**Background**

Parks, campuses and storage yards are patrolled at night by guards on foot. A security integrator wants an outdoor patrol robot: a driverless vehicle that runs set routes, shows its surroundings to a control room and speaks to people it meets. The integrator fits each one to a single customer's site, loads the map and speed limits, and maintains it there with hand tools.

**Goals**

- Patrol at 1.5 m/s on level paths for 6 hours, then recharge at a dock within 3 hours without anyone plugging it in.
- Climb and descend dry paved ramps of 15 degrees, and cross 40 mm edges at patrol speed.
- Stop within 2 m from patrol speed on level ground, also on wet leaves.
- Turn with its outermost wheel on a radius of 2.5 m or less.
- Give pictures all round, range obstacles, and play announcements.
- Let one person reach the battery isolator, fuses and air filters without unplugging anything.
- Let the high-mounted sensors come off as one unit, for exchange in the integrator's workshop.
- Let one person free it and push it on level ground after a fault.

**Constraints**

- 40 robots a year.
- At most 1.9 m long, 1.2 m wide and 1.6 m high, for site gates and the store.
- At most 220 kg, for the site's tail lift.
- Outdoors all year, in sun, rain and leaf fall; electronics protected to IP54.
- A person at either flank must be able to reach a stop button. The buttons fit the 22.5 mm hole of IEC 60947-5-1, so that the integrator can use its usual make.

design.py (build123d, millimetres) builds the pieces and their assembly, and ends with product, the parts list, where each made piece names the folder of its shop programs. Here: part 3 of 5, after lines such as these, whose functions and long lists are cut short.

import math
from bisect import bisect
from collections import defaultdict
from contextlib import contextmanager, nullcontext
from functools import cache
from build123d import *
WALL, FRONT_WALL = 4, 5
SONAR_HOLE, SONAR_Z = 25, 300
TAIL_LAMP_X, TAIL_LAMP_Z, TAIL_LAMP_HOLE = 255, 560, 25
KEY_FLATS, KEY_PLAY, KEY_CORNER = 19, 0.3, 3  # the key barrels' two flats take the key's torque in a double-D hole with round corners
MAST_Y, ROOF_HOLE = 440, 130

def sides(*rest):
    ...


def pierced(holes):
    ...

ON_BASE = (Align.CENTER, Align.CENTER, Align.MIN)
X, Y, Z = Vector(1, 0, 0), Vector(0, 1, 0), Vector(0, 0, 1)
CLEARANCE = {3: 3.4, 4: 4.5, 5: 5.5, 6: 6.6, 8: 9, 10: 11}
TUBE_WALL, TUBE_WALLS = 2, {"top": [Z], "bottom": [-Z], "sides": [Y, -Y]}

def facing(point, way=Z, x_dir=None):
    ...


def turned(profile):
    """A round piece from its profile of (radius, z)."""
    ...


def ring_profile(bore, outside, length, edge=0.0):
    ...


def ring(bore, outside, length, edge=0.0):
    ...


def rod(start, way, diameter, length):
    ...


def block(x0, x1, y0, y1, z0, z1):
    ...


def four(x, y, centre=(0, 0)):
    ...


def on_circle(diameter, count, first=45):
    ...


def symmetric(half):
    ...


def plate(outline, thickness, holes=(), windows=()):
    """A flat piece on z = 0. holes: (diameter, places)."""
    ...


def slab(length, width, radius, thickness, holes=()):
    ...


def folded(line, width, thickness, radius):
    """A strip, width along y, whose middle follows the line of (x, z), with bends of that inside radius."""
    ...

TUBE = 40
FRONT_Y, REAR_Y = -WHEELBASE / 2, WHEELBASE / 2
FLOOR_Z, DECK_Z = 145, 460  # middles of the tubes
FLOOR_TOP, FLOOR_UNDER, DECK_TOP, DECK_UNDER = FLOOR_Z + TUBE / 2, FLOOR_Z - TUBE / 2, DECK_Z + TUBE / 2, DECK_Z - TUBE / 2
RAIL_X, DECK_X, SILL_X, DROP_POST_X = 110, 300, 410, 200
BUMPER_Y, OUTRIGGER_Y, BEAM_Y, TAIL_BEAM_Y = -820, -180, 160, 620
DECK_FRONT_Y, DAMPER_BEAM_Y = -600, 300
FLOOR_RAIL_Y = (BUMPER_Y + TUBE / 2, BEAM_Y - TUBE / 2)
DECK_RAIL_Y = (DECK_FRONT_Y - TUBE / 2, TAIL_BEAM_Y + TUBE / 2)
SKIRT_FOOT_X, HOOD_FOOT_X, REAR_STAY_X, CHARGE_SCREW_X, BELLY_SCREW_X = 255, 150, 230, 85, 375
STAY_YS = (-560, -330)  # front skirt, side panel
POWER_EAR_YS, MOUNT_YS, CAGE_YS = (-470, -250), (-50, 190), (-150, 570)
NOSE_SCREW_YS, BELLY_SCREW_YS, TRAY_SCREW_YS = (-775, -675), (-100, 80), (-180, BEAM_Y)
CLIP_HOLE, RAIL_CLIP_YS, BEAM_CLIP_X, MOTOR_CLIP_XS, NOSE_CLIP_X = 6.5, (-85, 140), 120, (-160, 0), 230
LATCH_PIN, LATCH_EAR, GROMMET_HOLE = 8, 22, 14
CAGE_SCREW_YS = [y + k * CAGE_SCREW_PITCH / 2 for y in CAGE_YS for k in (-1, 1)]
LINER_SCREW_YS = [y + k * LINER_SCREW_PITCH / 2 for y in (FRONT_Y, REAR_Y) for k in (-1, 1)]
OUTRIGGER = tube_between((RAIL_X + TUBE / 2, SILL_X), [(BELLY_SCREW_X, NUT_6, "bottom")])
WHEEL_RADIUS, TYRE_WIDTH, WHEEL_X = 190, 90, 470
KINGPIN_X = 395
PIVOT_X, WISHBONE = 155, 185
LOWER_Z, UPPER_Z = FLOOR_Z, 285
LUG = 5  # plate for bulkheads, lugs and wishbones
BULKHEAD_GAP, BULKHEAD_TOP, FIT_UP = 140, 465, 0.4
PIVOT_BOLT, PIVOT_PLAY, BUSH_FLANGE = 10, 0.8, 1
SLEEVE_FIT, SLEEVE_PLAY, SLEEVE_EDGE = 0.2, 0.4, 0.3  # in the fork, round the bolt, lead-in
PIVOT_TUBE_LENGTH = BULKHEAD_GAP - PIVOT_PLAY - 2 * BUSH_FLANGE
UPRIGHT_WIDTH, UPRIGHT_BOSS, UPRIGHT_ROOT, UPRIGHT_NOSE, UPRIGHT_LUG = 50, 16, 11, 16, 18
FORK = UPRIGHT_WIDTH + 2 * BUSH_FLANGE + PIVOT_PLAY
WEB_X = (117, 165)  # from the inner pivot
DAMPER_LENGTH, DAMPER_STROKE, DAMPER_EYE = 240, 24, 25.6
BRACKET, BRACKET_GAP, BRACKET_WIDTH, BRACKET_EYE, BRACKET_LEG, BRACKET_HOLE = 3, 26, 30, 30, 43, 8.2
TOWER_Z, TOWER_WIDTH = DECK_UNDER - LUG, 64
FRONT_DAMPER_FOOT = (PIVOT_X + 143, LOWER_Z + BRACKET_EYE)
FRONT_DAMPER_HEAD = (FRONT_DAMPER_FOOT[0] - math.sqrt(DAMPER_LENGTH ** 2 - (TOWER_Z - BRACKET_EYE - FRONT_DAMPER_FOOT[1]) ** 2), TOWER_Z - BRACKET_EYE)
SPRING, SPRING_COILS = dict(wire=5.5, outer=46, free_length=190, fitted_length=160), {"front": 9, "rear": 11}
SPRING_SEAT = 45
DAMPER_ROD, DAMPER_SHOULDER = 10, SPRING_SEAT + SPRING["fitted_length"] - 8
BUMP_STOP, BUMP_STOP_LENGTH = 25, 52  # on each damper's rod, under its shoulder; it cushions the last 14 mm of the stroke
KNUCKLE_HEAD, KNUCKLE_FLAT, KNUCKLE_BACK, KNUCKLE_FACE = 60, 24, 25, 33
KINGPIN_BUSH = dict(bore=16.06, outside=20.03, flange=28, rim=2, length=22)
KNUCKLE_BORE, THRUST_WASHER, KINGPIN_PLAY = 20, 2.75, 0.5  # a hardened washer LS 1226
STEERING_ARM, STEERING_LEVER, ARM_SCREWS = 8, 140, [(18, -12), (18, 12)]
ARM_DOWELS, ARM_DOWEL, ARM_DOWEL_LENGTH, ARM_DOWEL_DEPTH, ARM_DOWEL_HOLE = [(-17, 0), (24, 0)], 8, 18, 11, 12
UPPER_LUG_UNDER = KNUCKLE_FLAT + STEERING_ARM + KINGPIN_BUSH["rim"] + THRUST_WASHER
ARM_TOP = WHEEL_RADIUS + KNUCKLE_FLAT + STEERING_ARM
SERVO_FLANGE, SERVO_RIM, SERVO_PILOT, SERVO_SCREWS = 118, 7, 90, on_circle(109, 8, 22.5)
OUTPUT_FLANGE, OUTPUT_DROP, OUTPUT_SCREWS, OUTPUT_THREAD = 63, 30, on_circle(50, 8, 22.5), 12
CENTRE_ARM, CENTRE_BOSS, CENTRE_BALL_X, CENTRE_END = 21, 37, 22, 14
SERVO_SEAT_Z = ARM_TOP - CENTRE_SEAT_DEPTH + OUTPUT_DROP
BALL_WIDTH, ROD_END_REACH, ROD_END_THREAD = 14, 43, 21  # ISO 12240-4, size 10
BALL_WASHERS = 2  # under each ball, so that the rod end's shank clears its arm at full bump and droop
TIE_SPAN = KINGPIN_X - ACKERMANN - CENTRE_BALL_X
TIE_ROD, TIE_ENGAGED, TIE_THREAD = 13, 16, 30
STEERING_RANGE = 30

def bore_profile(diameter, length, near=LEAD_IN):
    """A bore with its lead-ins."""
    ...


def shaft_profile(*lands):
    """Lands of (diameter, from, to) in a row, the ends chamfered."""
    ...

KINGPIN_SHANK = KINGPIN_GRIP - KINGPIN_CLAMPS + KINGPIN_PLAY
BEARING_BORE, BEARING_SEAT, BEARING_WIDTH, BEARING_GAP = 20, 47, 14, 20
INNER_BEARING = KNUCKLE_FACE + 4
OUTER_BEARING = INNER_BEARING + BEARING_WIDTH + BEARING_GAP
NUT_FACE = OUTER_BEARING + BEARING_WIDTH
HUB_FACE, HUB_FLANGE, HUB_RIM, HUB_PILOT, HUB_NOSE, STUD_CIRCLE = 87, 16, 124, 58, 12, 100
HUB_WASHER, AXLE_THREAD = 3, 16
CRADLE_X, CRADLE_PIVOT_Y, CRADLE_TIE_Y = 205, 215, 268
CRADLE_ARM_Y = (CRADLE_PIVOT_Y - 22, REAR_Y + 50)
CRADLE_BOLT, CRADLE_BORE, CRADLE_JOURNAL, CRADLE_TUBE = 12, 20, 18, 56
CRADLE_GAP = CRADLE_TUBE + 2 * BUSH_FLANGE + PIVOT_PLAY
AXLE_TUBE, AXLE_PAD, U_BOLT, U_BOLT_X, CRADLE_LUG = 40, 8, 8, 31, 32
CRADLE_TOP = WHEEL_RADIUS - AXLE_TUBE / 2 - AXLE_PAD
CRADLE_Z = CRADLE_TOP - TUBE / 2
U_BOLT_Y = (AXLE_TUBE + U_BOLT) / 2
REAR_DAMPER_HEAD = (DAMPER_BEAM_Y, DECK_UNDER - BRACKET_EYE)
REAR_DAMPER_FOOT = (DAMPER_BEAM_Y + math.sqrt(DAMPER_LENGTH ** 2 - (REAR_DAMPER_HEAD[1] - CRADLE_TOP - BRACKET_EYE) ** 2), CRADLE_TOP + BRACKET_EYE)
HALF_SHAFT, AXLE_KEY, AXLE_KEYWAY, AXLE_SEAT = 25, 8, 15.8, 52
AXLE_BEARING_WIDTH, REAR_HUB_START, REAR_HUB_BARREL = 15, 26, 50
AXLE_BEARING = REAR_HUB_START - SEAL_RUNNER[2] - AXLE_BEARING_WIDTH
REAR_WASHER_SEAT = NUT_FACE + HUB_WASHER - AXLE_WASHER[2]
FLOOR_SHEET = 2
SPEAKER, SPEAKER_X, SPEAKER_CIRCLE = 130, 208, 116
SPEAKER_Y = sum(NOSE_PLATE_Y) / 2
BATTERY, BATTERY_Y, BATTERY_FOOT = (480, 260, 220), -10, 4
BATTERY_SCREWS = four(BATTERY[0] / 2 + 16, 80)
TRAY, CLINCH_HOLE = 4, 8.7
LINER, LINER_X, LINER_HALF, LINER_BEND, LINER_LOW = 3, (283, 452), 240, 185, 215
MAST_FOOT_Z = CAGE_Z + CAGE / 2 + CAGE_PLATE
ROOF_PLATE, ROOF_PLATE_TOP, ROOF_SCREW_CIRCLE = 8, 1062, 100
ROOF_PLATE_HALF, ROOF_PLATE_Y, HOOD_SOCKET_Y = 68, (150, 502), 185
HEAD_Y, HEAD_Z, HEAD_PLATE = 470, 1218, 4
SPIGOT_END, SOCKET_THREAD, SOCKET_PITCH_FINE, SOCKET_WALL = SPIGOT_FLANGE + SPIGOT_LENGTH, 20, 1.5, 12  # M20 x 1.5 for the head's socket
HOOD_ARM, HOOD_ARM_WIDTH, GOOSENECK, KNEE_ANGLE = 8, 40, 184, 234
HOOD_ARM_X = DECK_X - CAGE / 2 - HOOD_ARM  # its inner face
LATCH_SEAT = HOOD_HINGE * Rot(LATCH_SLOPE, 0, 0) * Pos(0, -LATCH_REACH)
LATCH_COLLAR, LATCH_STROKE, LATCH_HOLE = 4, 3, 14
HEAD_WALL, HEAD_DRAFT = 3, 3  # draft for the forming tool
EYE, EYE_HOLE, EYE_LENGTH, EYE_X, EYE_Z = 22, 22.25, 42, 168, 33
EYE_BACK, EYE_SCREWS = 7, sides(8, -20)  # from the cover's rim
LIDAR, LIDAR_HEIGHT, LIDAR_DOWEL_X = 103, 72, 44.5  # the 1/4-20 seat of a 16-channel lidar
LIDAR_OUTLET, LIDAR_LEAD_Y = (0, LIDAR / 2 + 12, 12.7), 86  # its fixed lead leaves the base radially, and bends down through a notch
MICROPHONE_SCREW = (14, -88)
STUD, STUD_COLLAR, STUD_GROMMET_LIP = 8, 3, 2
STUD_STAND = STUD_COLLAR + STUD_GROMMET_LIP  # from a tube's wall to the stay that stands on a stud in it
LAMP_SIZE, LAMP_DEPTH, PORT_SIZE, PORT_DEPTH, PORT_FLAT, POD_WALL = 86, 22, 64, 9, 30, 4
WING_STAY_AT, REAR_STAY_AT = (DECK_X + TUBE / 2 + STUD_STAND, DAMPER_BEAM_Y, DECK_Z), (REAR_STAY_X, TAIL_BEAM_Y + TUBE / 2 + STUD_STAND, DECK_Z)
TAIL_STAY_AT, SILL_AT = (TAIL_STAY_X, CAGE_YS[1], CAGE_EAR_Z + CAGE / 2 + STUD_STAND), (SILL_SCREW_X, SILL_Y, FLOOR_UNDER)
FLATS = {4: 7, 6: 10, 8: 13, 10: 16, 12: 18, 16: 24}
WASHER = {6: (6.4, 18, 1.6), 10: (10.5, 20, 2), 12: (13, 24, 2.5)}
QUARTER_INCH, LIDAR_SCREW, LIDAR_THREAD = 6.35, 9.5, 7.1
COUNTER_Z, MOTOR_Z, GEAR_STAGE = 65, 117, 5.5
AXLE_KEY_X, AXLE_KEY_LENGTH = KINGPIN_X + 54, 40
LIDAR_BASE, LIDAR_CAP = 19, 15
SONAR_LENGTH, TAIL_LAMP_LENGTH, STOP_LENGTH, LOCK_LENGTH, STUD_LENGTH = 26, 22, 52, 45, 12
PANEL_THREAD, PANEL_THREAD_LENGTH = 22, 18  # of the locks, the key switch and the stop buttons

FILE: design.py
def make_lidar_base():
    with BuildPart() as base:
        add(turned([(0, 0), (LIDAR / 2, 0), (LIDAR / 2, LIDAR_BASE), (6.05, LIDAR_BASE), (6.05, 12), (0, 12)]))
        add(rod(LIDAR_OUTLET, -Y, 11, 16))
        add([rod((0, 0, 0), Z, QUARTER_INCH, LIDAR_THREAD), *(rod((x, y, 0), Z, 4.05, 5.6) for x, y in sides(LIDAR_DOWEL_X, 0))], mode=Mode.SUBTRACT)
    return base.part


def make_lidar_window():
    return turned([(r, z + LIDAR_BASE) for r, z in ring_profile(LIDAR - 8, LIDAR - 2, LIDAR_HEIGHT - LIDAR_BASE - LIDAR_CAP)])


def make_lidar_cap():
    low = LIDAR_HEIGHT - LIDAR_CAP
    return turned([(0, low), (LIDAR / 2, low), (LIDAR / 2, LIDAR_HEIGHT - 4), (LIDAR / 2 - 4, LIDAR_HEIGHT), (0, LIDAR_HEIGHT)])


def make_lidar_rotor():
    with BuildPart() as rotor:
        add(turned(shaft_profile((12, 12.1, LIDAR_BASE + 1), (88, LIDAR_BASE + 1, LIDAR_HEIGHT - LIDAR_CAP - 0.3))))
        add([rod((x, -46, 38), Y, 24, 14) for x in (-14, 14)], mode=Mode.SUBTRACT)
    return rotor.part


def make_lamp_body():
    r = LAMP_SIZE / 2
    return turned([(0, -LAMP_DEPTH), (r, -LAMP_DEPTH), (r, 1), (r - 3, 1), (r - 3, -5), (r - 13, -5), (r - 13, 0), (r - 19, 0), (r - 19, -8), (0, -8)])


def make_lamp_halo():
    r = LAMP_SIZE / 2
    return turned([(r - 13, -5), (r - 3, -5), (r - 3, 0), (r - 6, 2), (r - 10, 2), (r - 13, 0)])


def lens(radius, rise, low):
    with BuildPart() as dome:
        with BuildSketch(Plane.XZ):
            with BuildLine():
                Polyline((0, rise), (0, low), (radius, low), (radius, 0))
                TangentArc((0, rise), (radius, 0), tangent=(1, 0))
            make_face()
        revolve(axis=Axis.Z)
    return dome.part


def make_lamp_lens():
    return lens(LAMP_SIZE / 2 - 19, 9, -8)


def make_port_camera():
    r = PORT_SIZE / 2
    with BuildPart() as camera:
        add(turned([(0, -PORT_DEPTH), (r, -PORT_DEPTH), (r, 0.2), (r + 2.5, 0.2), (r + 2.5, 2), (r + 1, 3.5), (r - 6, 3.5), (r - 7, 2), (10, 2), (8, 3.5), (0, 4)]))
        add(block(-r, r, PORT_FLAT, r, -PORT_DEPTH, 0.2), mode=Mode.SUBTRACT)
    return camera.part


def make_head_camera():
    """It stands on the head plate, and looks along Y."""
    with BuildPart() as camera:
        add([rod((0, -EYE_BACK, EYE_Z), -Y, EYE, EYE_LENGTH), block(-EYE / 2 - 2, EYE / 2 + 2, EYE_SCREWS[0][1] - 12, EYE_SCREWS[0][1] + 6, 0, EYE_Z)])
        add([rod((x, y, 0), Z, 3, 8) for x, y in EYE_SCREWS], mode=Mode.SUBTRACT)
    return camera.part


def make_camera_window():
    r = EYE / 2
    return turned([(0, -HEAD_WALL), (r, -HEAD_WALL), (r, 0), (r + 2, 0), (r + 2, 1), (r - 2, 1.5), (0, 1.5)])


SOCKET_TAIL, PLUG_END = 22, 58


def make_head_socket():
    """Its Z points to the plug."""
    with BuildPart() as socket:
        add(turned([(0, -SOCKET_TAIL), (8, -SOCKET_TAIL), (8, -SOCKET_WALL), (SOCKET_THREAD / 2, -SOCKET_WALL), (SOCKET_THREAD / 2, 18), (0, 18)]))
        with BuildSketch():
            RegularPolygon(FLATS[16] / 2, 6, major_radius=False)
        extrude(amount=5)
    return socket.part


def make_head_plug():
    r = SOCKET_THREAD / 2 + 0.05
    return turned([(0, 18), (r, 18), (r, 6), (14, 6), (14, 26), (12, 26), (12, PLUG_END - 8), (9, PLUG_END), (0, PLUG_END)])


def sleeve(hole, wall, length):
    """The profile of a rubber sleeve from its inner end to the panel's face: a barb behind the wall, and a neck that seals in the hole."""
    r = hole / 2 + 0.25
    return [(0, -length), (r - 2, -length), (r - 1, -wall - 6), (r + 0.5, -wall - 1.5), (r + 0.5, -wall - 0.8), (r, -wall - 0.8), (r, 0)]


def make_sonar():
    return turned([*sleeve(SONAR_HOLE, FRONT_WALL, SONAR_LENGTH), (17.5, 0), (17.5, 1.2), (15.5, 3), (9, 3), (9, 2.4), (0, 2.4)])


def make_tail_lamp():
    return turned([*sleeve(TAIL_LAMP_HOLE, WALL, TAIL_LAMP_LENGTH), (35, 0), (35, 10), (31, 15), (18, 18), (0, 19)])


def panel_barrel(length):
    r = PANEL_THREAD / 2
    return [(0, -length), (r - 1.5, -length), (r - 1.5, -PANEL_THREAD_LENGTH), (r, -PANEL_THREAD_LENGTH), (r, 0), (r + 4, 0)]


def key_barrel(length):
    with BuildPart() as barrel:
        add(turned([*panel_barrel(length), (15, 2), (13, 3), (0, 3)]))
        add(block(-1, 1, -5, 5, -4, 3), mode=Mode.SUBTRACT)
        with Locations([(0, k * (KEY_FLATS + PANEL_THREAD) / 2, -length) for k in (-1, 1)]):
            Box(PANEL_THREAD, PANEL_THREAD, length, align=ON_BASE, mode=Mode.SUBTRACT)
    return barrel.part


LATCH, LATCH_PLATE, LATCH_NIPPLE = (36, 28, 24), 8, (-30, 0, -LUG - 14)
LATCH_NECK, LATCH_WAIST, JAW = (-22, -15), 5, (8, 14, 4)
JAW_NOSE, JAW_Z = -LATCH_WAIST / 2 - 0.1, LATCH_NECK[0] + 0.4  # seal and gas springs take up that play


def make_latch_pin():
    """It is screwed into a foot of the hood; the jaw drops into its neck as the foot lands."""
    r, waist, (low, high) = LATCH_PIN / 2, LATCH_WAIST / 2, LATCH_NECK
    with BuildPart() as piece:
        add(turned([(0, low - 6), (waist - 1, low - 6), (r, low - 1.5), (r, low), (waist, low), (waist, high), (r, high + 1.5), (r, 0), (3, 0), (3, 10), (0, 10)]))
        with BuildSketch():
            RegularPolygon(FLATS[6] / 2, 6, major_radius=False)
        extrude(amount=-LATCH_COLLAR)
    return piece.part


def make_hood_latch():
    """It hangs under its bracket, whose upper face is z = 0."""
    length, width, height = JAW
    with BuildPart() as latch:
        add([Pos(0, 0, -LUG - LATCH_PLATE) * slab(LATCH[0], 2 * LATCH_EAR + 14, 4, LATCH_PLATE, [(6, [(0, -LATCH_EAR), (0, LATCH_EAR)])]), Pos(0, 0, -LUG - LATCH[2]) * slab(*LATCH[:2], 3, LATCH[2]), rod(LATCH_NIPPLE, X, 9, 13)])
        add(Pos(0, 0, -LUG - LATCH[2]) * turned(bore_profile(LATCH_PIN + 1.2, LATCH[2], near=0)), mode=Mode.SUBTRACT)
        add(block(JAW_NOSE - length - LATCH_STROKE, JAW_NOSE, -width / 2 - 0.05, width / 2 + 0.05, JAW_Z - 0.05, JAW_Z + height + 0.05), mode=Mode.SUBTRACT)
    return latch.part


def make_latch_jaw():
    """The cable draws it back; the spring that shuts it is inside the latch, and isn't drawn."""
    length, width, height = JAW
    with BuildPart() as jaw:
        add(block(JAW_NOSE - length, JAW_NOSE, -width / 2, width / 2, JAW_Z, JAW_Z + height))
        chamfer(jaw.edges().group_by(Axis.Z)[-1].sort_by(Axis.X)[-1], 2)
    return jaw.part

def make_panel_stud():
    """It is screwed into a stay; its ball snaps through a grommet."""
    r, neck = STUD / 2, STUD_STAND + TUBE_WALL + STUD_GROMMET_LIP
    with BuildPart() as stud:
        add(turned([(0, -10), (3, -10), (3, 0), (r, 0), (r, neck + 0.1), (r + 0.7, neck + 1.5), (r + 0.7, neck + 3), (r - 2, neck + 8), (0, neck + 8)]))
        with BuildSketch():
            RegularPolygon(FLATS[8] / 2, 6, major_radius=False)
        extrude(amount=STUD_COLLAR)
    return stud.part


def make_stop_button():
    return turned([*panel_barrel(STOP_LENGTH), (15, 10), (9, 10), (9, 17), (20, 17), (20, 25), (15, 30), (0, 32)])


def make_speaker():
    r = SPEAKER / 2
    with BuildPart() as speaker:
        add(turned([(0, 20), (16, 22), (r - 14, 4), (r - 14, 0), (r, 0), (r, 12), (r - 10, 14), (36, 44), (36, 66), (0, 66)]))
        add([rod((x, y, 0), Z, 4, 10) for x, y in on_circle(SPEAKER_CIRCLE, 4)], mode=Mode.SUBTRACT)
    return speaker.part


def antenna(radius, height):
    return turned([(0, -STUD_LENGTH), (4, -STUD_LENGTH), (4, 0), (max(radius, 8), 0), (max(radius, 8), 14), (radius * 0.85, 18), (radius * 0.7, height), (0, height)])


CHARGE_BLOCK, CHARGE_PAD_X, CHARGE_PLUG = (200, 44, 16), 38, (0, -32, -8)


def make_charge_block():
    with BuildPart() as contact:
        add(Pos(0, 0, -CHARGE_BLOCK[2]) * slab(*CHARGE_BLOCK[:2], 6, CHARGE_BLOCK[2]))
        add(rod(CHARGE_PLUG, Y, 14, 12))
        add([rod((x, y, 0), -Z, 6, 13) for x, y in sides(CHARGE_SCREW_X, 0)], mode=Mode.SUBTRACT)
    return contact.part


def make_charge_pad():
    return slab(56, 32, 4, 3)


BATTERY_POSTS, BATTERY_POST = {"+": (200, -95), "-": (30, -95), "charge": (-200, 95), "CAN": (-200, -95), "key": (200, 95)}, 14


def make_battery():
    with BuildPart() as battery:
        Box(*BATTERY, align=ON_BASE)
        fillet(battery.edges().filter_by(Axis.Z) + battery.edges().group_by(Axis.Z)[-1], 8)
        add([rod((*at, BATTERY[2]), Z, 24, BATTERY_POST) for at in BATTERY_POSTS.values()])
        add(slab(BATTERY[0] + 56, BATTERY[1] - 40, 8, BATTERY_FOOT, [(CLEARANCE[6], BATTERY_SCREWS)]))
        add([block(k * BATTERY[0] / 2 - 14, k * BATTERY[0] / 2 + 14, -55, 55, 160, 190) for k in (-1, 1)], mode=Mode.SUBTRACT)
    return battery.part


# ---------------------------------------------------------------- electrics on the power plate and in the box
POWER_PLATE, POWER_HALF, POWER_Y = 4, 272, (-555, -205)
MOUNT, MOUNT_STUD, EAR_WIDTH = 20, 12, 44
SHELF, SHELF_HALF, SHELF_Y = 3, 268, (-118, 308)
SHELF_Z = DECK_TOP + MOUNT
SHELF_HOLES, SHELF_HOLE = sides(190, 78), 64
ENTRY_LEAD, ENTRY_HOLES = 5, on_circle(44, 12, 15)
SERVO_LEADS, SERVO_LEAD_HOLE = (-95, -365), 28
COVER, COVER_HALF, COVER_HEIGHT, COVER_Y, CORNER_GAP = 1.5, 238, 170, (-94, 284), 0.3
FRAME, FRAME_INSIDE, FRAME_OUTSIDE, FRAME_SCREWS = 3, 4, 23, 15  # the last three from the cover's walls
GASKET, GASKET_WIDTH, COVER_STANDOFF = 3, 10, 5  # foam; the frame lands on the standoffs, and has then squeezed it to 2
FAN, FAN_DEPTH, FAN_PITCH, FAN_X, FILTER = 80, 25, 71.5, 110, 10
FILTER_FRONT, FILTER_BACK = 64, 2  # the front's width, which passes between the screws' heads, and the grille behind it
INLET_Z, OUTLET_Z = 50, 117
BOARD, BOARD_AT, BOARD_SCREWS, BOARD_STANDOFF = (140, 100), (-140, -22), (64, 44), 12
BOARD_THICKNESS, BOARD_HOLES, STANDOFF_HOLE = 1.6, four(*BOARD_SCREWS), {3: 4.2, 4: 7.1}
BOARD_ROWS = {41: ["rear sonars", "front sonars", "watch", "CAN battery", "CAN drives", "CAN navigation", "supply"], -41: ["left lamp", "right lamp", "left tail lamp", "right tail lamp", "left fan", "right fan"]}
BOARD_PLUGS = {name: ((k - (len(row) - 1) / 2) * 16, y) for y, row in BOARD_ROWS.items() for k, name in enumerate(row)}
SOCKET, SOCKET_PITCH, SCREW_PLUG_PITCH, SCREW_PLUG_ROWS = 9, 17, 27, 32
# name: (where it stands, x, y), (length, width, height), its sockets from -x to +x
UNITS = {"Traction drive": (("power", -170, -275), (196, 110, 48), ["U", "V", "W", "signal", "brake", "CAN in", "CAN out", "safety", "logic", "-", "+"]),
         "Steering drive": (("power", -195, -400), (130, 75, 34), ["signal", "motor", "CAN in", "safety", "logic", "-", "+"]),
         "Contactor": (("power", -15, -260), (90, 50, 62), ["out", "out 2", "coil", "mirror", "in"]),
         "Isolator": (("power", 95, -265), (90, 76, 50), ["out", "24", "12", "in"]),
         "Main fuse": (("power", 210, -245), (90, 36, 34), ["out", "in"]),
         "Steering fuse": (("power", -15, -308), (60, 26, 24), ["out", "in"]),
         "Minus bar": (("power", 0, -345), (130, 26, 24), ["traction", "steering", "battery", "24", "12"]),
         "Safety relay": (("power", -58, -490), (186, 45, 100), ["stop 1", "steering", "traction", "coil", "mirror", "watch", "reset", "release", "stop 2", "stop 3", "supply"]),
         "Converter 24": (("power", 95, -500), (110, 75, 36), ["relay", "steering", "traction", "amplifier", "-", "+"]),
         "Converter 12": (("power", 175, -375), (150, 95, 38), ["-", "+", "board", "navigation", "video", "switch", "router", "head"]),
         "Amplifier": (("power", 215, -500), (90, 100, 32), ["supply", "left", "right", "line"]),
         "Hood socket": (("roof", 0, HOOD_SOCKET_Y), (122, 58, 24), [f"{what} {way}" for way in ("in", "out") for what in ("left camera", "left lamp", "stop", "right lamp", "right camera")]),
         "Navigation computer": (("shelf", -115, 200), (200, 135, 70), ["supply", "LAN", "CAN", "IMU", "GNSS"]),
         "Video computer": (("shelf", 115, 200), (200, 135, 70), ["LAN", "line", "supply"]),
         "Ethernet switch": (("shelf", 85, -45), (140, 62, 32), ["navigation", "video", "router", "head", "left camera", "right camera", "supply"]),
         "Router": (("shelf", 85, 48), (120, 70, 30), ["LAN", *(f"antenna {k}" for k in range(1, 5)), "supply"]),
         "Inertial sensor": (("mast", 60, MAST_Y), (44, 44, 22), ["data"]),
         "Head switch": (("head", 0, HEAD_Y + 84), (176, 36, 26), ["camera 4", "camera 6", "camera 5", "lidar", "microphone", "LAN", "supply", "camera 2", "camera 3", "camera 1"]),
         "Lidar interface": (("head", 0, HEAD_Y + 28), (80, 36, 24), ["LAN", "lidar", "supply"])}
UNIT_FLOOR = {"power": DECK_TOP + POWER_PLATE, "shelf": SHELF_Z + SHELF, "mast": MAST_FOOT_Z, "roof": ROOF_PLATE_TOP - ROOF_PLATE, "head": HEAD_Z}


def unit_screws(name):
    length, width, _ = UNITS[name][1]
    return four(length / 2 - 10, width / 2 - 10) if min(length, width) > 65 else sides(length / 2 - 10, 0)


def unit_socket(name, socket):
    """On the unit's top, along its front edge; the hood socket's screw plugs stand in two rows, with room for fingers."""
    _, (_, width, height), sockets = UNITS[name]
    pitch, across = (SCREW_PLUG_PITCH, len(sockets) // 2) if name == "Hood socket" else (SOCKET_PITCH, len(sockets))
    row, k = divmod(sockets.index(socket), across)
    return Vector((k - (across - 1) / 2) * pitch, 13 - width / 2 + row * SCREW_PLUG_ROWS, height + SOCKET)


def unit(name):
    """A boxed unit with four or two M4 holes underneath, keyed sockets on top and, if it has the room, cooling fins."""
    _, (length, width, height), sockets = UNITS[name]
    with BuildPart() as case:
        add(slab(length, width, 4, height))
        if width >= 75 and name != "Isolator":
            with Locations((0, 15, height)):
                with GridLocations(10, 0, length // 10 - 1, 1):
                    Box(5, width - 28, 16, mode=Mode.SUBTRACT)
        if name == "Isolator":
            add([rod((0, 12, height), Z, 44, 8), block(-20, 20, 6, 18, height, height + 26)])
        with Locations([unit_socket(name, s) - Z * SOCKET for s in sockets]):
            Box(13, 15, SOCKET, align=ON_BASE)
        add([rod((x, y, 0), Z, 4, 10) for x, y in unit_screws(name)], mode=Mode.SUBTRACT)
    return case.part


def screws_on(where, origin_y=0):
    return [(x + u, y + v - origin_y) for name, ((floor, x, y), *_) in UNITS.items() if floor == where for u, v in unit_screws(name)]


def eared_plate(half, ys, ear_ys):
    with BuildSketch() as outline:
        with Locations((0, sum(ys) / 2)):
            Rectangle(2 * half, ys[1] - ys[0])
        with Locations([(0, y) for y in ear_ys]):
            Rectangle(2 * DECK_X + 32, EAR_WIDTH)
        fillet(outline.vertices(), 6)
    return outline.sketch


def make_power_plate():
    return plate(eared_plate(POWER_HALF, POWER_Y, POWER_EAR_YS), POWER_PLATE, [(CLEARANCE[6], [p for y in POWER_EAR_YS for p in sides(DECK_X, y)]), (CLEARANCE[4], screws_on("power")), (SERVO_LEAD_HOLE, [SERVO_LEADS])])


COVER_MIDDLE = sum(COVER_Y) / 2
COVER_SCREWS = [p for y in (COVER_MIDDLE - 130, COVER_MIDDLE, COVER_MIDDLE + 130) for p in sides(COVER_HALF + FRAME_SCREWS, y)] + [(x, y) for x in (-190, 0, 190) for y in (COVER_Y[0] - FRAME_SCREWS, COVER_Y[1] + FRAME_SCREWS)]


def make_shelf():
    """The cover is screwed to it all round, and its walls carry it as beams."""
    holes = [(CLEARANCE[6], [p for y in MOUNT_YS for p in sides(DECK_X, y)]), (CLEARANCE[4], screws_on("shelf")), (STANDOFF_HOLE[4], COVER_SCREWS), (STANDOFF_HOLE[3], four(*BOARD_SCREWS, BOARD_AT)), (SHELF_HOLE, SHELF_HOLES)]
    return plate(eared_plate(SHELF_HALF, SHELF_Y, MOUNT_YS), SHELF, holes)


def air_ways(y, z, way):
    """Two seats on an end wall of the cover, with Z outward."""
    return [facing((x, y, z), way, X) for x in (-FAN_X, FAN_X)]


INLETS, OUTLETS = air_ways(COVER_Y[0], INLET_Z, -Y), air_ways(COVER_Y[1], OUTLET_Z, Y)  # the filters that clog face the hood
FAN_SCREWS = four(FAN_PITCH / 2, FAN_PITCH / 2)


def make_box_cover():
    """Its walls meet corner to corner and are welded shut; the beads aren't drawn."""
    half, top, ear = (COVER_Y[1] - COVER_Y[0] - COVER) / 2, COVER_HEIGHT - COVER / 2, COVER_HEIGHT - 4 * COVER
    with BuildPart() as cover:
        for turn, across, along, relief in ((0, COVER_HALF, half, 0), (90, half, COVER_HALF, 2.5)):
            place, reach = Pos(0, COVER_MIDDLE) * Rot(0, 0, turn), along - COVER / 2 - CORNER_GAP
            add(place * folded(symmetric([(across, 0), (across, top)]), 2 * along - 3 * COVER - relief, COVER, COVER))
            add([place * block(x - COVER / 2, x + COVER / 2, -reach, reach, 0, ear) for x in (-across, across)])
        add(pierced([hole for place in INLETS + OUTLETS for hole in ((place, FAN - 4), *((place * Pos(at), CLEARANCE[4]) for at in FAN_SCREWS))]), mode=Mode.SUBTRACT)
    return cover.part


def round_cover(beyond, radius):
    return Pos(0, COVER_MIDDLE) * RectangleRounded(2 * (COVER_HALF + beyond), COVER_Y[1] - COVER_Y[0] + 2 * beyond, radius)


def make_box_frame():
    return plate(round_cover(FRAME_OUTSIDE, 10), FRAME, [(CLEARANCE[4], COVER_SCREWS)], [round_cover(-FRAME_INSIDE, 4)])


def make_box_gasket():
    return plate(round_cover(GASKET_WIDTH - FRAME_INSIDE + 1, 14), GASKET, windows=[round_cover(1 - FRAME_INSIDE, 4)])


def make_fan():
    """Its guard is on the side away from z = 0."""
    with BuildPart() as fan:
        add(slab(FAN, FAN, 5, FAN_DEPTH, [(FAN - 4, [(0, 0)]), (4.4, FAN_SCREWS)]))
        Cylinder(16, FAN_DEPTH, align=ON_BASE)
        with PolarLocations(26, 7):
            with Locations((0, 0, FAN_DEPTH / 2)):
                Box(22, 20, 1.5, rotation=(40, 0, 0))
        add([Pos(0, 0, FAN_DEPTH - 2) * part for part in (ring(44, 48, 2), ring(60, 64, 2), block(-39, 39, -1.5, 1.5, 0, 2), block(-1.5, 1.5, -39, 39, 0, 2))])
    return fan.part


def make_air_filter():
    """A cap that is screwed on, with a grille at its back and room for the front."""
    with BuildPart() as cap:
        add(slab(FAN + 4, FAN + 4, 6, FILTER, [(CLEARANCE[4], FAN_SCREWS)]))
        add(Pos(0, 0, FILTER_BACK) * slab(FILTER_FRONT, FILTER_FRONT, 3, FILTER), mode=Mode.SUBTRACT)
        with GridLocations(0, 8, 1, 8):
            Box(58, 5, 3 * FILTER, mode=Mode.SUBTRACT)
    return cap.part


def make_filter_front():
    """It clips off with the cap's screws in place; its clips and the mat behind the louvres aren't drawn."""
    with BuildPart() as front:
        add(Pos(0, 0, FILTER_BACK) * slab(FILTER_FRONT - 0.2, FILTER_FRONT - 0.2, 2.9, FILTER - FILTER_BACK))
        with GridLocations(0, 8, 1, 8):
            Box(58, 5, 3 * FILTER, mode=Mode.SUBTRACT)
    return front.part


def make_rubber_mount():
    return turned([(0, -MOUNT_STUD), (3, -MOUNT_STUD), (3, 0), (12.5, 0), (12.5, MOUNT), (3, MOUNT), (3, MOUNT - 9), (0, MOUNT - 9)])


def make_microphone():
    with BuildPart() as capsule:
        add([slab(40, 18, 4, 10, [(3, sides(MICROPHONE_SCREW[0], 0))]), rod((0, 0, 10), Z, 14, 30)])
    return capsule.part


def make_controller_board():
    return slab(*BOARD, 3, BOARD_THICKNESS, [(3.2, BOARD_HOLES)])


# ---------------------------------------------------------------- how it goes together
# Every screw without a lock nut has a nylon locking patch on its thread; kingpins and their bushes go in with grease.
# Torques in N m: front hub nuts 50 (16 to 23 kN, and at most 205 MPa in the knuckle's 13 mm neck), rear hub nuts 120, steering arms 7,
# kingpin nuts 70, cradle pivots 60, wishbone pivots 40 (the sleeves then press the cheeks with 215 and 200 MPa), centre arm 10, the hood's hinge screws 8, screws on plastic 2.
PLACES, BODIES, JOINS, ORDER = defaultdict(list), defaultdict(list, body=[]), [], []
BENCHES = [ORDER]
JOINTS, LOOPS, STOPS, SPRINGS, BENDS = [], [], [], [], []
HANDS = {1: "right", -1: "left"}
FLIP = Rot(180, 0, 0)


def listed(things):
    return things if isinstance(things, list) else [things]


def xyz(point):
    return [round(c, 3) + 0 for c in point]


def both(value):
    return [value, -value]


def new_copy(name, place, body="body"):
    PLACES[name].append(place)
    BODIES[body].append(f"{name}-{len(PLACES[name])}")
    return BODIES[body][-1]


def step(copies, way=None, travel=60, **more):
    """way: where the copies come from, or a list of moves from their place outward."""
    how = {} if way is None else {"path": [xyz(move) for move in way]} if isinstance(way, list) else {"from": xyz(way), "travel": travel}
    BENCHES[-1].append({"put": copies, **how, **more})
    return copies


def join(these, those, how):
    JOINS.extend([a, b, how] for a in listed(these) for b in listed(those))


def put(name, places, way=None, travel=60, body="body", **joined):
    """Copies of a piece, in one step. joined: weld=..., press=..., glue=...: the copies that they are joined to."""
    copies = step([new_copy(name, place, body) for place in listed(places)], way, travel)
    for how, others in joined.items():
        join(copies, others, how)
    return copies if isinstance(places, list) else copies[0]


def fit(name, seats, travel=60, body="body", **joined):
    """Copies that come in along the Z of their seats."""
    by_way = defaultdict(list)
    for place in listed(seats):
        by_way[tuple(xyz(Plane(place).z_dir))].append(place)
    return [copy for way, places in by_way.items() for copy in put(name, places, way, travel, body, **joined)]


def screws(name, points, way, body="body", beyond=10):
    return fit(name, [facing(point, way) for point in points], int(name.split("x")[-1]) + beyond, body)


def screws_on_plastic(name, points, way, beyond=10):
    fit("Washer M6", [facing(point, way) for point in points], beyond + 10)
    screws(name, [Vector(point) + way * WASHER[6][2] for point in points], way, beyond=beyond)


def level(points, z):
    return [(x, y, z) for x, y in points]


@contextmanager
def aside(name, way, travel=60, **more):
    """What is built on the bench, and then put in as one."""
    BENCHES.append([])
    yield
    ORDER.append({"group": name, "steps": BENCHES.pop()})
    step([f"@{name}"], way, travel, **more)


def joint(name, on, at, axis, kind="hinge", **more):
    JOINTS.append({"name": name, "type": kind, "on": on, "moves": name, "at": xyz(at), "axis": xyz(axis), **more})


def through_bolt(d, length, middle, way, grip, body="body"):
    middle = Vector(middle)
    screws(f"Cap screw M{d}x{length}", [middle + way * grip / 2], way, body)
    fit(f"Lock nut M{d}", facing(middle - way * grip / 2, -way), length - grip + 10, body)


def lengthwise(x, ys, z):
    return Location((x, sum(ys) / 2, z), (0, 0, 90))


def half_turn(k):
    return Rot(0, 0, 90 - 90 * k)


LATCHES, LATCH_WAY = [LATCH_SEAT * Pos(k * HOOD_FOOT_X) * half_turn(k) for k in HANDS], Plane(LATCH_SEAT).z_dir


def weld_frame():
    beam = put("Floor beam", Pos(0, BEAM_Y, FLOOR_Z))
    rails = put("Floor rail", [lengthwise(x, FLOOR_RAIL_Y, FLOOR_Z) for x in both(RAIL_X)], Z, weld=beam)
    put("Floor tie", Pos(0, OUTRIGGER_Y, FLOOR_Z), Z, weld=rails)
    put("End beam", Pos(0, BUMPER_Y, FLOOR_Z), Z, weld=rails)
    bulkheads = put("Bulkhead", [facing((0, FRONT_Y + y, 0), -Y, X) for y in (-BULKHEAD_GAP / 2, BULKHEAD_GAP / 2 + LUG)], Z, weld=rails)
    put("Servo plate", Pos(0, FRONT_Y, SERVO_SEAT_Z - LUG), Z, 250, weld=bulkheads)
    decks, post_z = [], (FLOOR_TOP + DECK_UNDER) / 2
    for k, rail in zip(HANDS, rails):
        outrigger = put("Outrigger", Pos(k * (SILL_X - OUTRIGGER[0] / 2), OUTRIGGER_Y, FLOOR_Z) * half_turn(k), Z, weld=rail)
        posts = [put("Post", Location((k * DECK_X, y, post_z), (0, k * 90, 0)), Z, weld=under) for y, under in ((OUTRIGGER_Y, outrigger), (BEAM_Y, beam))]
        tower = put("Tower plate", Pos(k * FRONT_DAMPER_HEAD[0], FRONT_Y, TOWER_Z), Z, weld=bulkheads)
        put("Damper bracket", facing((k * FRONT_DAMPER_HEAD[0], FRONT_Y, TOWER_Z), -Z, Y), X * k, 100, weld=tower)
        put("Cradle lug", [facing((k * CRADLE_X + x, CRADLE_PIVOT_Y, CRADLE_Z), X, Y) for x in (CRADLE_GAP / 2, -CRADLE_GAP / 2 - LUG)], Y, weld=beam)
        decks.append(put("Deck rail", lengthwise(k * DECK_X, DECK_RAIL_Y, DECK_Z), Z, weld=posts + bulkheads))
        fit("Rivet nut M6", [facing((k * RAIL_X, y, FLOOR_UNDER), -Z) for y in NOSE_SCREW_YS + BELLY_SCREW_YS] + [Pos(k * RAIL_X, TRAY_SCREW_YS[0], FLOOR_TOP)], 20, crimp=rail)
        fit("Rivet nut M6", facing((k * BELLY_SCREW_X, OUTRIGGER_Y, FLOOR_UNDER), -Z), 20, crimp=outrigger)
        fit("Rivet nut M6", [facing((k * BELLY_SCREW_X, BEAM_Y, FLOOR_UNDER), -Z), Pos(k * RAIL_X, BEAM_Y, FLOOR_TOP)], 20, crimp=beam)
    front = put("Hood beam", Pos(0, DECK_FRONT_Y, DECK_Z), Z, weld=decks)
    middle, tail = put("Deck beam", [Pos(0, y, DECK_Z) for y in (DAMPER_BEAM_Y, TAIL_BEAM_Y)], Z, weld=decks)
    put("Damper bracket", [Pos(x, DAMPER_BEAM_Y, DECK_UNDER) * FLIP for x in both(CRADLE_X)], -Z, weld=middle)
    posts = put("Post", [Location((x, TAIL_BEAM_Y, post_z), (0, 90, 0)) for x in both(DROP_POST_X)], -Z, weld=tail)
    put("End beam", Pos(0, TAIL_BEAM_Y, FLOOR_Z), -Z, weld=posts)
    brackets = put("Latch bracket", [LATCH_SEAT * Location((x, 0), 90) for x in both(HOOD_FOOT_X)], -Y, 100, weld=front)
    for x, deck in zip(both(DECK_X), decks):
        fit("Rivet nut M6", [Pos(x, y, DECK_TOP) for y in STAY_YS + POWER_EAR_YS + MOUNT_YS] + [facing((x, y, DECK_UNDER), -Z) for y in LINER_SCREW_YS], 20, crimp=deck)
        fit("Rivet nut M8", [Pos(x, y, DECK_TOP) for y in CAGE_SCREW_YS], 20, crimp=deck)
    return decks, front, middle, tail, brackets


STUDS, STUD_GROMMETS = {"wing stay": (WING_STAY_AT, X), "rear stay": (REAR_STAY_AT, Y), "tail stay": (TAIL_STAY_AT, Z)}, {}


def stud_seat(name, k):
    """On the stay, with Z toward the frame."""
    (x, y, z), (u, v, w) = STUDS[name]
    return facing((k * x, y, z), (-k * u, -v, -w))


def stud_grommet(name, k, tube):
    STUD_GROMMETS[name, k] = fit("Stud grommet", stud_seat(name, k) * Pos(0, 0, STUD_STAND) * FLIP, 20, snap=tube)


def clips_and_latches(decks, front, middle, tail, brackets):
    fit("Cable clip", [facing((x, DECK_FRONT_Y - TUBE / 2, DECK_Z), -Y, X) for x in both(NOSE_CLIP_X)], 15, snap=front)
    fit("Cable clip", [facing((x, DAMPER_BEAM_Y - TUBE / 2, DECK_Z), -Y, Z) for x in MOTOR_CLIP_XS], 15, snap=middle)
    for y, beam in ((DAMPER_BEAM_Y, middle), (TAIL_BEAM_Y, tail)):
        fit("Loom clip", [facing((x, y, DECK_UNDER), -Z, X) for x in both(BEAM_CLIP_X)], 15, snap=beam)
    for k, deck in zip(HANDS, decks):
        fit("Loom clip", [facing((k * (DECK_X - TUBE / 2), y, DECK_Z), X * -k, Z) for y in RAIL_CLIP_YS], 15, snap=deck)
        stud_grommet("wing stay", k, deck)
        stud_grommet("rear stay", k, tail)
    catches = []
    for (k, hand), place, bracket in zip(HANDS.items(), LATCHES, brackets):
        latch, jaw = step([new_copy("Hood latch", place), new_copy("Latch jaw", place, f"{hand} latch")], [Y * 80, Z * 80])
        screws("Button screw M6x12", [(place * Pos(0, y)).position for y in both(LATCH_EAR)], LATCH_WAY)
        joint(f"{hand} latch", "body", (place * Pos(JAW_NOSE, 0, JAW_Z)).position, X * -k, "slide", range=[0, LATCH_STROKE])
        STOPS.extend({"joint": f"{hand} latch", "at": at, "between": [jaw, latch]} for at in (0, LATCH_STROKE))
        catches.append((jaw, bracket))
    return catches


def arch_liners():
    for k in HANDS:
        put("Arch liner", [Location((k * DECK_X, y, DECK_UNDER), (0, 0, -90 * k)) for y in (FRONT_Y, REAR_Y)], X * k, 250)
    screws_on_plastic("Button screw M6x16", [(x, y, DECK_UNDER - LINER) for x in both(DECK_X) for y in LINER_SCREW_YS], -Z)


def bushed(middle, length, bush, tube, body, sleeve, sleeve_body):
    """Two flanged bushes in a tube, and the sleeve that the bolt clamps."""
    fit(bush, [middle * turn * Pos(0, 0, length / 2) for turn in (Rot(), FLIP)], 20, body, press=tube)
    fit(sleeve, middle * Pos(0, 0, -length / 2 - BUSH_FLANGE - (PIVOT_PLAY - SLEEVE_FIT) / 2), length + 10, sleeve_body)


def swing(hinge, foot, head, lengths):
    """The angles of a hinge at which the strut from its foot on the moving body to its fixed head has these lengths."""
    arm, tower = ((p - Vector(hinge["at"])).cross(Vector(hinge["axis"])) for p in (foot, head))
    spread = lambda length: math.degrees(math.acos((arm.length ** 2 + tower.length ** 2 - length ** 2) / (2 * arm.length * tower.length)))
    toward = math.copysign(1, arm.cross(tower).dot(Vector(hinge["axis"])))
    return [math.trunc(100 * toward * (spread((head - foot).length) - spread(length))) / 100 for length in lengths]


def damper(hand, end, foot, head, axis, carrier, way):
    """A coil-over from its foot on the carrier to its head on the frame."""
    along = (head - foot).normalized()
    place, tube, piston = facing(foot, along, axis.cross(along)), f"{hand} {end} damper", f"{hand} {end} spring"
    with aside(tube, way, 160):
        *parts, bump_stop = step([new_copy("Damper body", place, tube), new_copy("Damper rod", place, piston), new_copy("Bump stop", place * Pos(0, 0, DAMPER_SHOULDER - BUMP_STOP_LENGTH), piston)])
        spring = put(f"{end.title()} spring", place * Pos(0, 0, SPRING_SEAT), -along, 220, tube)
        put("Spring collar", place * Pos(0, 0, SPRING_SEAT), -along, 70, tube)
    for eye, body in ((foot, carrier), (head, "body")):
        through_bolt(8, 45, eye, axis, BRACKET_GAP + 2 * BRACKET, body)
    joint(tube, carrier, foot, axis)
    joint(piston, tube, head, along, "slide", range=[-DAMPER_STROKE, DAMPER_STROKE])
    LOOPS.append({"between": [piston, "body"], "at": xyz(head), "axis": xyz(axis)})
    hinge = next(j for j in JOINTS if j["name"] == carrier)
    hinge["range"] = sorted(swing(hinge, foot, head, [DAMPER_LENGTH - stroke for stroke in both(DAMPER_STROKE)]))
    STOPS.extend({"joint": name, "at": at, "between": parts} for name, ends in ((piston, both(DAMPER_STROKE)), (carrier, hinge["range"])) for at in ends)
    BENDS.append([bump_stop, parts[0]])
    SPRINGS.append({"copy": spring, "from": [tube, xyz(foot + along * SPRING_SEAT)], "to": [piston, xyz(foot + along * (SPRING_SEAT + SPRING["fitted_length"]))]})


def bearing(number, place, way, inner_body, outer_body):
    return step([new_copy(f"Inner ring {number}", place, inner_body), new_copy(f"Outer ring {number}", place, outer_body)], way, 120)


def studs(axle, wheel):
    """Screws from the back of the flange, so that undoing a wheel nut can't draw them out."""
    fit("Cap screw M10x40", [axle * Pos(x, y, HUB_FACE - HUB_FLANGE) * FLIP for x, y in on_circle(STUD_CIRCLE, 4)], 50, wheel)


def close_hub(axle, hub, nut_body, wheel):
    fit("Lock nut M16", axle * Pos(0, 0, NUT_FACE + HUB_WASHER), 40, nut_body)
    fit("Hub cap", axle * Pos(0, 0, HUB_FACE + HUB_NOSE), 30, wheel, press=hub)


def axle_at(k, y):
    return facing((k * KINGPIN_X, y, WHEEL_RADIUS), X * k, Z)


TRANSAXLE = Pos(0, REAR_Y, WHEEL_RADIUS)


def rear_axle():
    with aside("rear axle", -Z, 400):
        tie = put("Cradle tie", Pos(0, CRADLE_TIE_Y, CRADLE_Z), body="cradle")
        for x in both(CRADLE_X):
            arm = put("Cradle arm", lengthwise(x, CRADLE_ARM_Y, CRADLE_Z), Z, body="cradle", weld=tie)
            pivot = facing((x, CRADLE_PIVOT_Y, CRADLE_Z), X)
            tube = put("Cradle tube", pivot * Pos(0, 0, -CRADLE_TUBE / 2), X, body="cradle", weld=arm)
            put("Axle pad", Pos(x, REAR_Y, CRADLE_TOP), Z, body="cradle", weld=arm)
            put("Damper bracket", Pos(x, REAR_DAMPER_FOOT[0], CRADLE_TOP), Z, body="cradle", weld=arm)
            bushed(pivot, CRADLE_TUBE, "Cradle bush", tube, "cradle", "Cradle sleeve", "body")
        with aside("transaxle", Z):
            parts = {"Transaxle case": "cradle", "Motor stator": "cradle", "Motor brake": "cradle", "Release switch": "cradle", "Motor encoder": "cradle", "Differential": "differential", "Countershaft": "countershaft", "Motor rotor": "motor rotor"}
            shafts = [new_copy("Half shaft", TRANSAXLE * half_turn(k), f"{hand} rear wheel") for k, hand in HANDS.items()]
            case = step([new_copy(name, TRANSAXLE, body) for name, body in parts.items()] + shafts)[0]
            for (k, hand), shaft in zip(HANDS.items(), shafts):
                axle, out, wheel = axle_at(k, REAR_Y), X * k, f"{hand} rear wheel"
                for x in (CRADLE_X - U_BOLT_X, CRADLE_X + U_BOLT_X):
                    put("U-bolt", TRANSAXLE * Pos(k * x), [out * (DECK_X - x), Z * 70], body="cradle")
                inner, outer = bearing(6205, axle * Pos(0, 0, AXLE_BEARING), out, wheel, "cradle")
                join(outer, case, "press")
                fit("Circlip", axle * Pos(0, 0, AXLE_BEARING + AXLE_BEARING_WIDTH), 120, "cradle", snap=case)
                fit("Seal runner", axle * Pos(0, 0, AXLE_BEARING + AXLE_BEARING_WIDTH), 120, wheel, press=shaft)
                fit("Shaft seal", axle * Pos(0, 0, REAR_HUB_START - 9), 120, "cradle", press=case)
                put("Axle key", axle * Pos(HALF_SHAFT / 2 - 4, 0, AXLE_KEY_X - KINGPIN_X), Z, 20, wheel, press=shaft)
                with aside(wheel, out, 100):
                    hub = put("Rear hub", axle, body=wheel)
                    studs(axle, wheel)
                fit("Axle washer", axle * Pos(0, 0, REAR_WASHER_SEAT), 40, wheel)
                close_hub(axle, hub, wheel, wheel)
        fit("Lock nut M8", [facing(p, -Z) for x in both(CRADLE_X) for p in level(four(U_BOLT_X, U_BOLT_Y, (x, REAR_Y)), CRADLE_TOP)], 25, "cradle")
    joint("cradle", "body", (0, CRADLE_PIVOT_Y, CRADLE_Z), X)
    for k, hand in HANDS.items():
        through_bolt(CRADLE_BOLT, 90, (k * CRADLE_X, CRADLE_PIVOT_Y, CRADLE_Z), X * -k, CRADLE_GAP + 2 * LUG)
        damper(hand, "rear", Vector(k * CRADLE_X, *REAR_DAMPER_FOOT), Vector(k * CRADLE_X, *REAR_DAMPER_HEAD), X * -k, "cradle", Y * -1)
        joint(f"{hand} rear wheel", "cradle", (k * WHEEL_X, REAR_Y, WHEEL_RADIUS), X)
    for name, z in (("differential", 0), ("countershaft", COUNTER_Z), ("motor rotor", MOTOR_Z)):
        joint(name, "cradle", (0, REAR_Y, WHEEL_RADIUS + z), X)


def front_corner(k, hand):
    """The left corner is the right one, turned half round."""
    out, axle, kingpin = X * k, axle_at(k, FRONT_Y), Pos(k * KINGPIN_X, FRONT_Y, WHEEL_RADIUS) * half_turn(k)
    lower, upper, upright, knuckle, wheel = (f"{hand} {part}" for part in ("lower wishbone", "upper wishbone", "upright", "kingpin", "front wheel"))
    at = lambda x, z: Vector(k * x, FRONT_Y, z)
    across = lambda x, z: facing(at(x, z), Y * -k, out)
    for body, z in ((lower, LOWER_Z), (upper, UPPER_Z)):
        with aside(body, out, 250):
            tube = put("Wishbone tube", across(PIVOT_X, z) * Pos(0, 0, -PIVOT_TUBE_LENGTH / 2), body=body)
            arms = fit("Wishbone arm", [across(PIVOT_X, z) * turn for turn in (Rot(), FLIP)], 30, body, weld=tube)
            if body == lower:
                web = put("Wishbone web", Pos(at(PIVOT_X + sum(WEB_X) / 2, z - LUG)), Z, body=body, weld=arms)
                put("Damper bracket", facing(at(FRONT_DAMPER_FOOT[0], z), Z, Y), Z, body=body, weld=web)
            bushed(across(PIVOT_X, z), PIVOT_TUBE_LENGTH, "Pivot bush", tube, body, "Long sleeve", "body")
        through_bolt(PIVOT_BOLT, 170, at(PIVOT_X, z), -Y, BULKHEAD_GAP + 2 * LUG)
        joint(body, "body", at(PIVOT_X, z), Y)
    damper(hand, "front", at(*FRONT_DAMPER_FOOT), at(*FRONT_DAMPER_HEAD), -Y, lower, out)
    with aside(upright, out, 120):
        carrier = put("Upright", across(KINGPIN_X, WHEEL_RADIUS), body=upright)
        for body, z in ((lower, LOWER_Z), (upper, UPPER_Z)):
            bushed(across(PIVOT_X + WISHBONE, z), UPRIGHT_WIDTH, "Pivot bush", carrier, upright, "Short sleeve", body)
        with aside(knuckle, out):
            stub = put("Knuckle", axle, body=knuckle)
            fit("Arm dowel", [kingpin * Pos(x, y, KNUCKLE_FLAT - ARM_DOWEL_DEPTH) for x, y in ARM_DOWELS], 20, knuckle, press=stub)
            put(f"{hand.title()} steering arm", kingpin * Pos(0, 0, KNUCKLE_FLAT), Z, body=knuckle)
            screws("Button screw M6x20", [(kingpin * Pos(x, y, KNUCKLE_FLAT + STEERING_ARM)).position for x, y in ARM_SCREWS], Z, knuckle)
            for turn, z in ((Rot(), -KNUCKLE_FLAT), (FLIP, -KNUCKLE_FLAT - STEERING_ARM)):
                place = kingpin * turn * Pos(0, 0, z - KINGPIN_BUSH["rim"])
                put("Kingpin bush", place, -Plane(place).z_dir, 40, knuckle, press=stub)
            put("Thrust washer", kingpin * Pos(0, 0, UPPER_LUG_UNDER - THRUST_WASHER), Z, 20, upright)  # grease holds it on the bush, and the pin's tip centres it
        put("Kingpin", kingpin * Pos(0, 0, UPPER_LUG_UNDER - THRUST_WASHER - KINGPIN_SHANK), -Z, 130, upright)
        for name, z in (("Washer M12", 0), ("Lock nut M12", WASHER[12][2])):
            fit(name, kingpin * Pos(0, 0, UPPER_LUG_UNDER + UPRIGHT_LUG + z), 25, upright)
        with aside(wheel, out, 90):
            hub = put("Front hub", axle, body=wheel)
            join(bearing(6204, axle * Pos(0, 0, INNER_BEARING), -out, knuckle, wheel)[1], hub, "press")
            fit("Hub spacer", axle * Pos(0, 0, INNER_BEARING + BEARING_WIDTH), 60, knuckle)
            join(bearing(6204, axle * Pos(0, 0, OUTER_BEARING), out, knuckle, wheel)[1], hub, "press")
            studs(axle, wheel)
        fit("Hub washer", axle * Pos(0, 0, NUT_FACE), 40, knuckle)
        close_hub(axle, hub, knuckle, wheel)
    for body, z in ((lower, LOWER_Z), (upper, UPPER_Z)):
        through_bolt(PIVOT_BOLT, 80, at(PIVOT_X + WISHBONE, z), -Y, FORK + 2 * LUG, body)
    joint(upright, lower, at(PIVOT_X + WISHBONE, LOWER_Z), Y)
    joint(knuckle, upright, at(KINGPIN_X, WHEEL_RADIUS), Z)
    joint(wheel, knuckle, at(WHEEL_X, WHEEL_RADIUS), X)
    LOOPS.append({"between": [upright, upper], "at": xyz(at(PIVOT_X + WISHBONE, UPPER_Z)), "axis": [0, 1, 0]})


SERVO = Pos(0, FRONT_Y, SERVO_SEAT_Z)

def steering():
    """The toe is set by half turns of a rod end, 0.3 degrees each."""
    step([new_copy(f"Steering {name}", SERVO, body) for name, body in (("reducer", "body"), ("stator", "body"), ("output", "steering"), ("rotor", "steering rotor"))], Z, 260)
    screws("Cap screw M5x12", [(x, FRONT_Y + y, SERVO_SEAT_Z + SERVO_RIM) for x, y in SERVO_SCREWS], Z)
    under = ARM_TOP - CENTRE_ARM
    put("Centre arm", Pos(0, FRONT_Y, under), [Z * -10, Y * 160], body="steering")
    screws("Cap screw M6x30", [(x, FRONT_Y + y, under) for x, y in OUTPUT_SCREWS], -Z, "steering")
    joint("steering", "body", (0, FRONT_Y, ARM_TOP), Z, range=[-STEERING_RANGE, STEERING_RANGE])
    joint("steering rotor", "body", (0, FRONT_Y, ARM_TOP), Z)
    for k, hand in HANDS.items():
        link, out = f"{hand} tie rod", X * k
        inner = Vector(k * CENTRE_BALL_X, FRONT_Y + STEERING_LEVER, ARM_TOP + BALL_WASHERS * WASHER[10][2] + BALL_WIDTH / 2)
        ends = [(inner, out, "steering"), (inner + out * TIE_SPAN, -out, f"{hand} kingpin")]
        for ball, _, body in ends:
            for n in range(BALL_WASHERS):
                fit("Washer M10", Pos(ball.X, ball.Y, ARM_TOP + n * WASHER[10][2]), 20, body)
        with aside(link, [Z * 20, Y * 60]):
            put("Tie rod", facing(inner + out * (ROD_END_REACH - TIE_ENGAGED), out), body=link)
            for ball, way, body in ends:
                put("Thin nut M10", facing(ball + way * ROD_END_REACH, way), -way, 30, link)
                step([new_copy("Rod end", facing(ball, Z, way), link), new_copy("Rod ball", Pos(ball), body)], -way, 30)
        for (ball, _, body), length in zip(ends, (35, 40)):
            screws(f"Cap screw M10x{length}", [ball + Z * BALL_WIDTH / 2], Z, body)
        fit("Lock nut M10", facing((ball.X, ball.Y, ARM_TOP - STEERING_ARM), -Z), 25, body)
        joint(link, "steering", inner, out, "ball")
        LOOPS.append({"between": [link, body], "at": xyz(ball), "type": "ball"})


BATTERY_Z = FLOOR_TOP + TRAY
CHARGER = Pos(0, TAIL_BEAM_Y, FLOOR_UNDER)


def floor():
    under = FLOOR_UNDER - FLOOR_SHEET
    with aside("battery tray", Z, 350):
        tray = put("Battery tray", Pos(0, BATTERY_Y, FLOOR_TOP))
        fit("Clinch nut M6", [facing((x, BATTERY_Y + y, FLOOR_TOP), -Z) for x, y in BATTERY_SCREWS], 10, press=tray)
    screws("Cap screw M6x16", [(x, y, BATTERY_Z) for x in both(RAIL_X) for y in TRAY_SCREW_YS], Z)
    put("Belly plate", Pos(0, 0, under), -Z)
    with aside("nose plate", -Z, 100):
        put("Nose plate", Pos(0, 0, under))
        put("Loudspeaker", [Pos(x, SPEAKER_Y, FLOOR_UNDER) for x in both(SPEAKER_X)], Z)
        screws("Button screw M4x10", [(k + x, SPEAKER_Y + y, under) for k in both(SPEAKER_X) for x, y in on_circle(SPEAKER_CIRCLE, 4)], -Z)
    screws("Button screw M6x16", level([p for x, ys in ((RAIL_X, NOSE_SCREW_YS + BELLY_SCREW_YS), (BELLY_SCREW_X, (OUTRIGGER_Y, BEAM_Y))) for y in ys for p in sides(x, y)], under), -Z)
    step([new_copy("Charge block", CHARGER), *(new_copy("Charge pad", CHARGER * Pos(x, 0, -CHARGE_BLOCK[2]) * FLIP) for x in both(CHARGE_PAD_X))], -Z)
    screws("Cap screw M6x12", sides(CHARGE_SCREW_X, TAIL_BEAM_Y, FLOOR_UNDER + TUBE_WALL), Z, beyond=TUBE)


def unit_place(name):
    where, x, y = UNITS[name][0]
    return Pos(x, y, UNIT_FLOOR[where]) * (FLIP if where == "roof" else Rot())


def mount_units(where, back, length=10, way=Z):
    step([new_copy(name, unit_place(name)) for name, (place, *_) in UNITS.items() if place[0] == where], way)
    screws(f"Button screw M4x{length}", level(screws_on(where), back), -way)


BOARD_Z, SHELF_TOP, FRAME_Z = SHELF_Z + BOARD_STANDOFF, SHELF_Z + SHELF, SHELF_Z + COVER_STANDOFF
COVER_AT = Pos(0, 0, FRAME_Z + FRAME)
FANS = [COVER_AT * place * Pos(0, 0, -COVER) * FLIP for place in OUTLETS]


def electrics():
    with aside("power plate", Z):
        deck = put("Power plate", Pos(0, 0, DECK_TOP))
        fit("Lead grommet", Pos(*SERVO_LEADS, DECK_TOP + POWER_PLATE), 20, snap=deck)
        mount_units("power", DECK_TOP)
    screws("Cap screw M6x20", [(x, y, DECK_TOP + POWER_PLATE) for x in both(DECK_X) for y in POWER_EAR_YS], Z)
    mounts = [p for y in MOUNT_YS for p in sides(DECK_X, y)]
    fit("Rubber mount", [Pos(p) for p in level(mounts, DECK_TOP)], 20)
    with aside("electronics box", Z):
        shelf = put("Shelf", Pos(0, 0, SHELF_Z))
        put("Cover standoff", [Pos(p) for p in level(COVER_SCREWS, SHELF_Z)], -Z, 20, press=shelf)
        put("Board standoff", [Pos(p) for p in level(four(*BOARD_SCREWS, BOARD_AT), SHELF_Z)], -Z, 20, press=shelf)
        fit("Loom grommet", [Pos(p) for p in level(SHELF_HOLES, SHELF_TOP)], 20, snap=shelf)
        put("Box gasket", Pos(0, 0, SHELF_TOP), Z, glue=shelf)
        mount_units("shelf", SHELF_Z)
        put("Controller board", Pos(*BOARD_AT, BOARD_Z), Z)
        screws("Button screw M3x6", level(four(*BOARD_SCREWS, BOARD_AT), BOARD_Z + BOARD_THICKNESS), Z)
        with aside("box cover", Z, 190):
            frame = put("Box frame", Pos(0, 0, FRAME_Z))
            put("Box cover", COVER_AT, Z, weld=frame)
            fit("Fan", FANS, 30)
            for place in INLETS + OUTLETS:
                step([new_copy(name, COVER_AT * place) for name in ("Air filter", "Filter front")], Plane(COVER_AT * place).z_dir, 20)
            for name, places, behind in (("Button screw M4x20", INLETS, 0), ("Cap screw M4x45", OUTLETS, FAN_DEPTH)):
                fit(name, [COVER_AT * place * Pos(x, y, FILTER) for place in places for x, y in FAN_SCREWS], 55)
                fit("Lock nut M4", [COVER_AT * place * Pos(x, y, -COVER - behind) * FLIP for place in places for x, y in FAN_SCREWS], 15)
        screws("Button screw M4x10", level(COVER_SCREWS, FRAME_Z + FRAME), Z)
    screws("Button screw M6x10", level(mounts, SHELF_TOP), Z)


def across_arm(k, y, z):
    """In the plane of an arm of the hood, with X back, Y up and Z through the plate."""
    return facing((k * (HOOD_ARM_X + HOOD_ARM / 2) - HOOD_ARM / 2, y, z), X, Y)
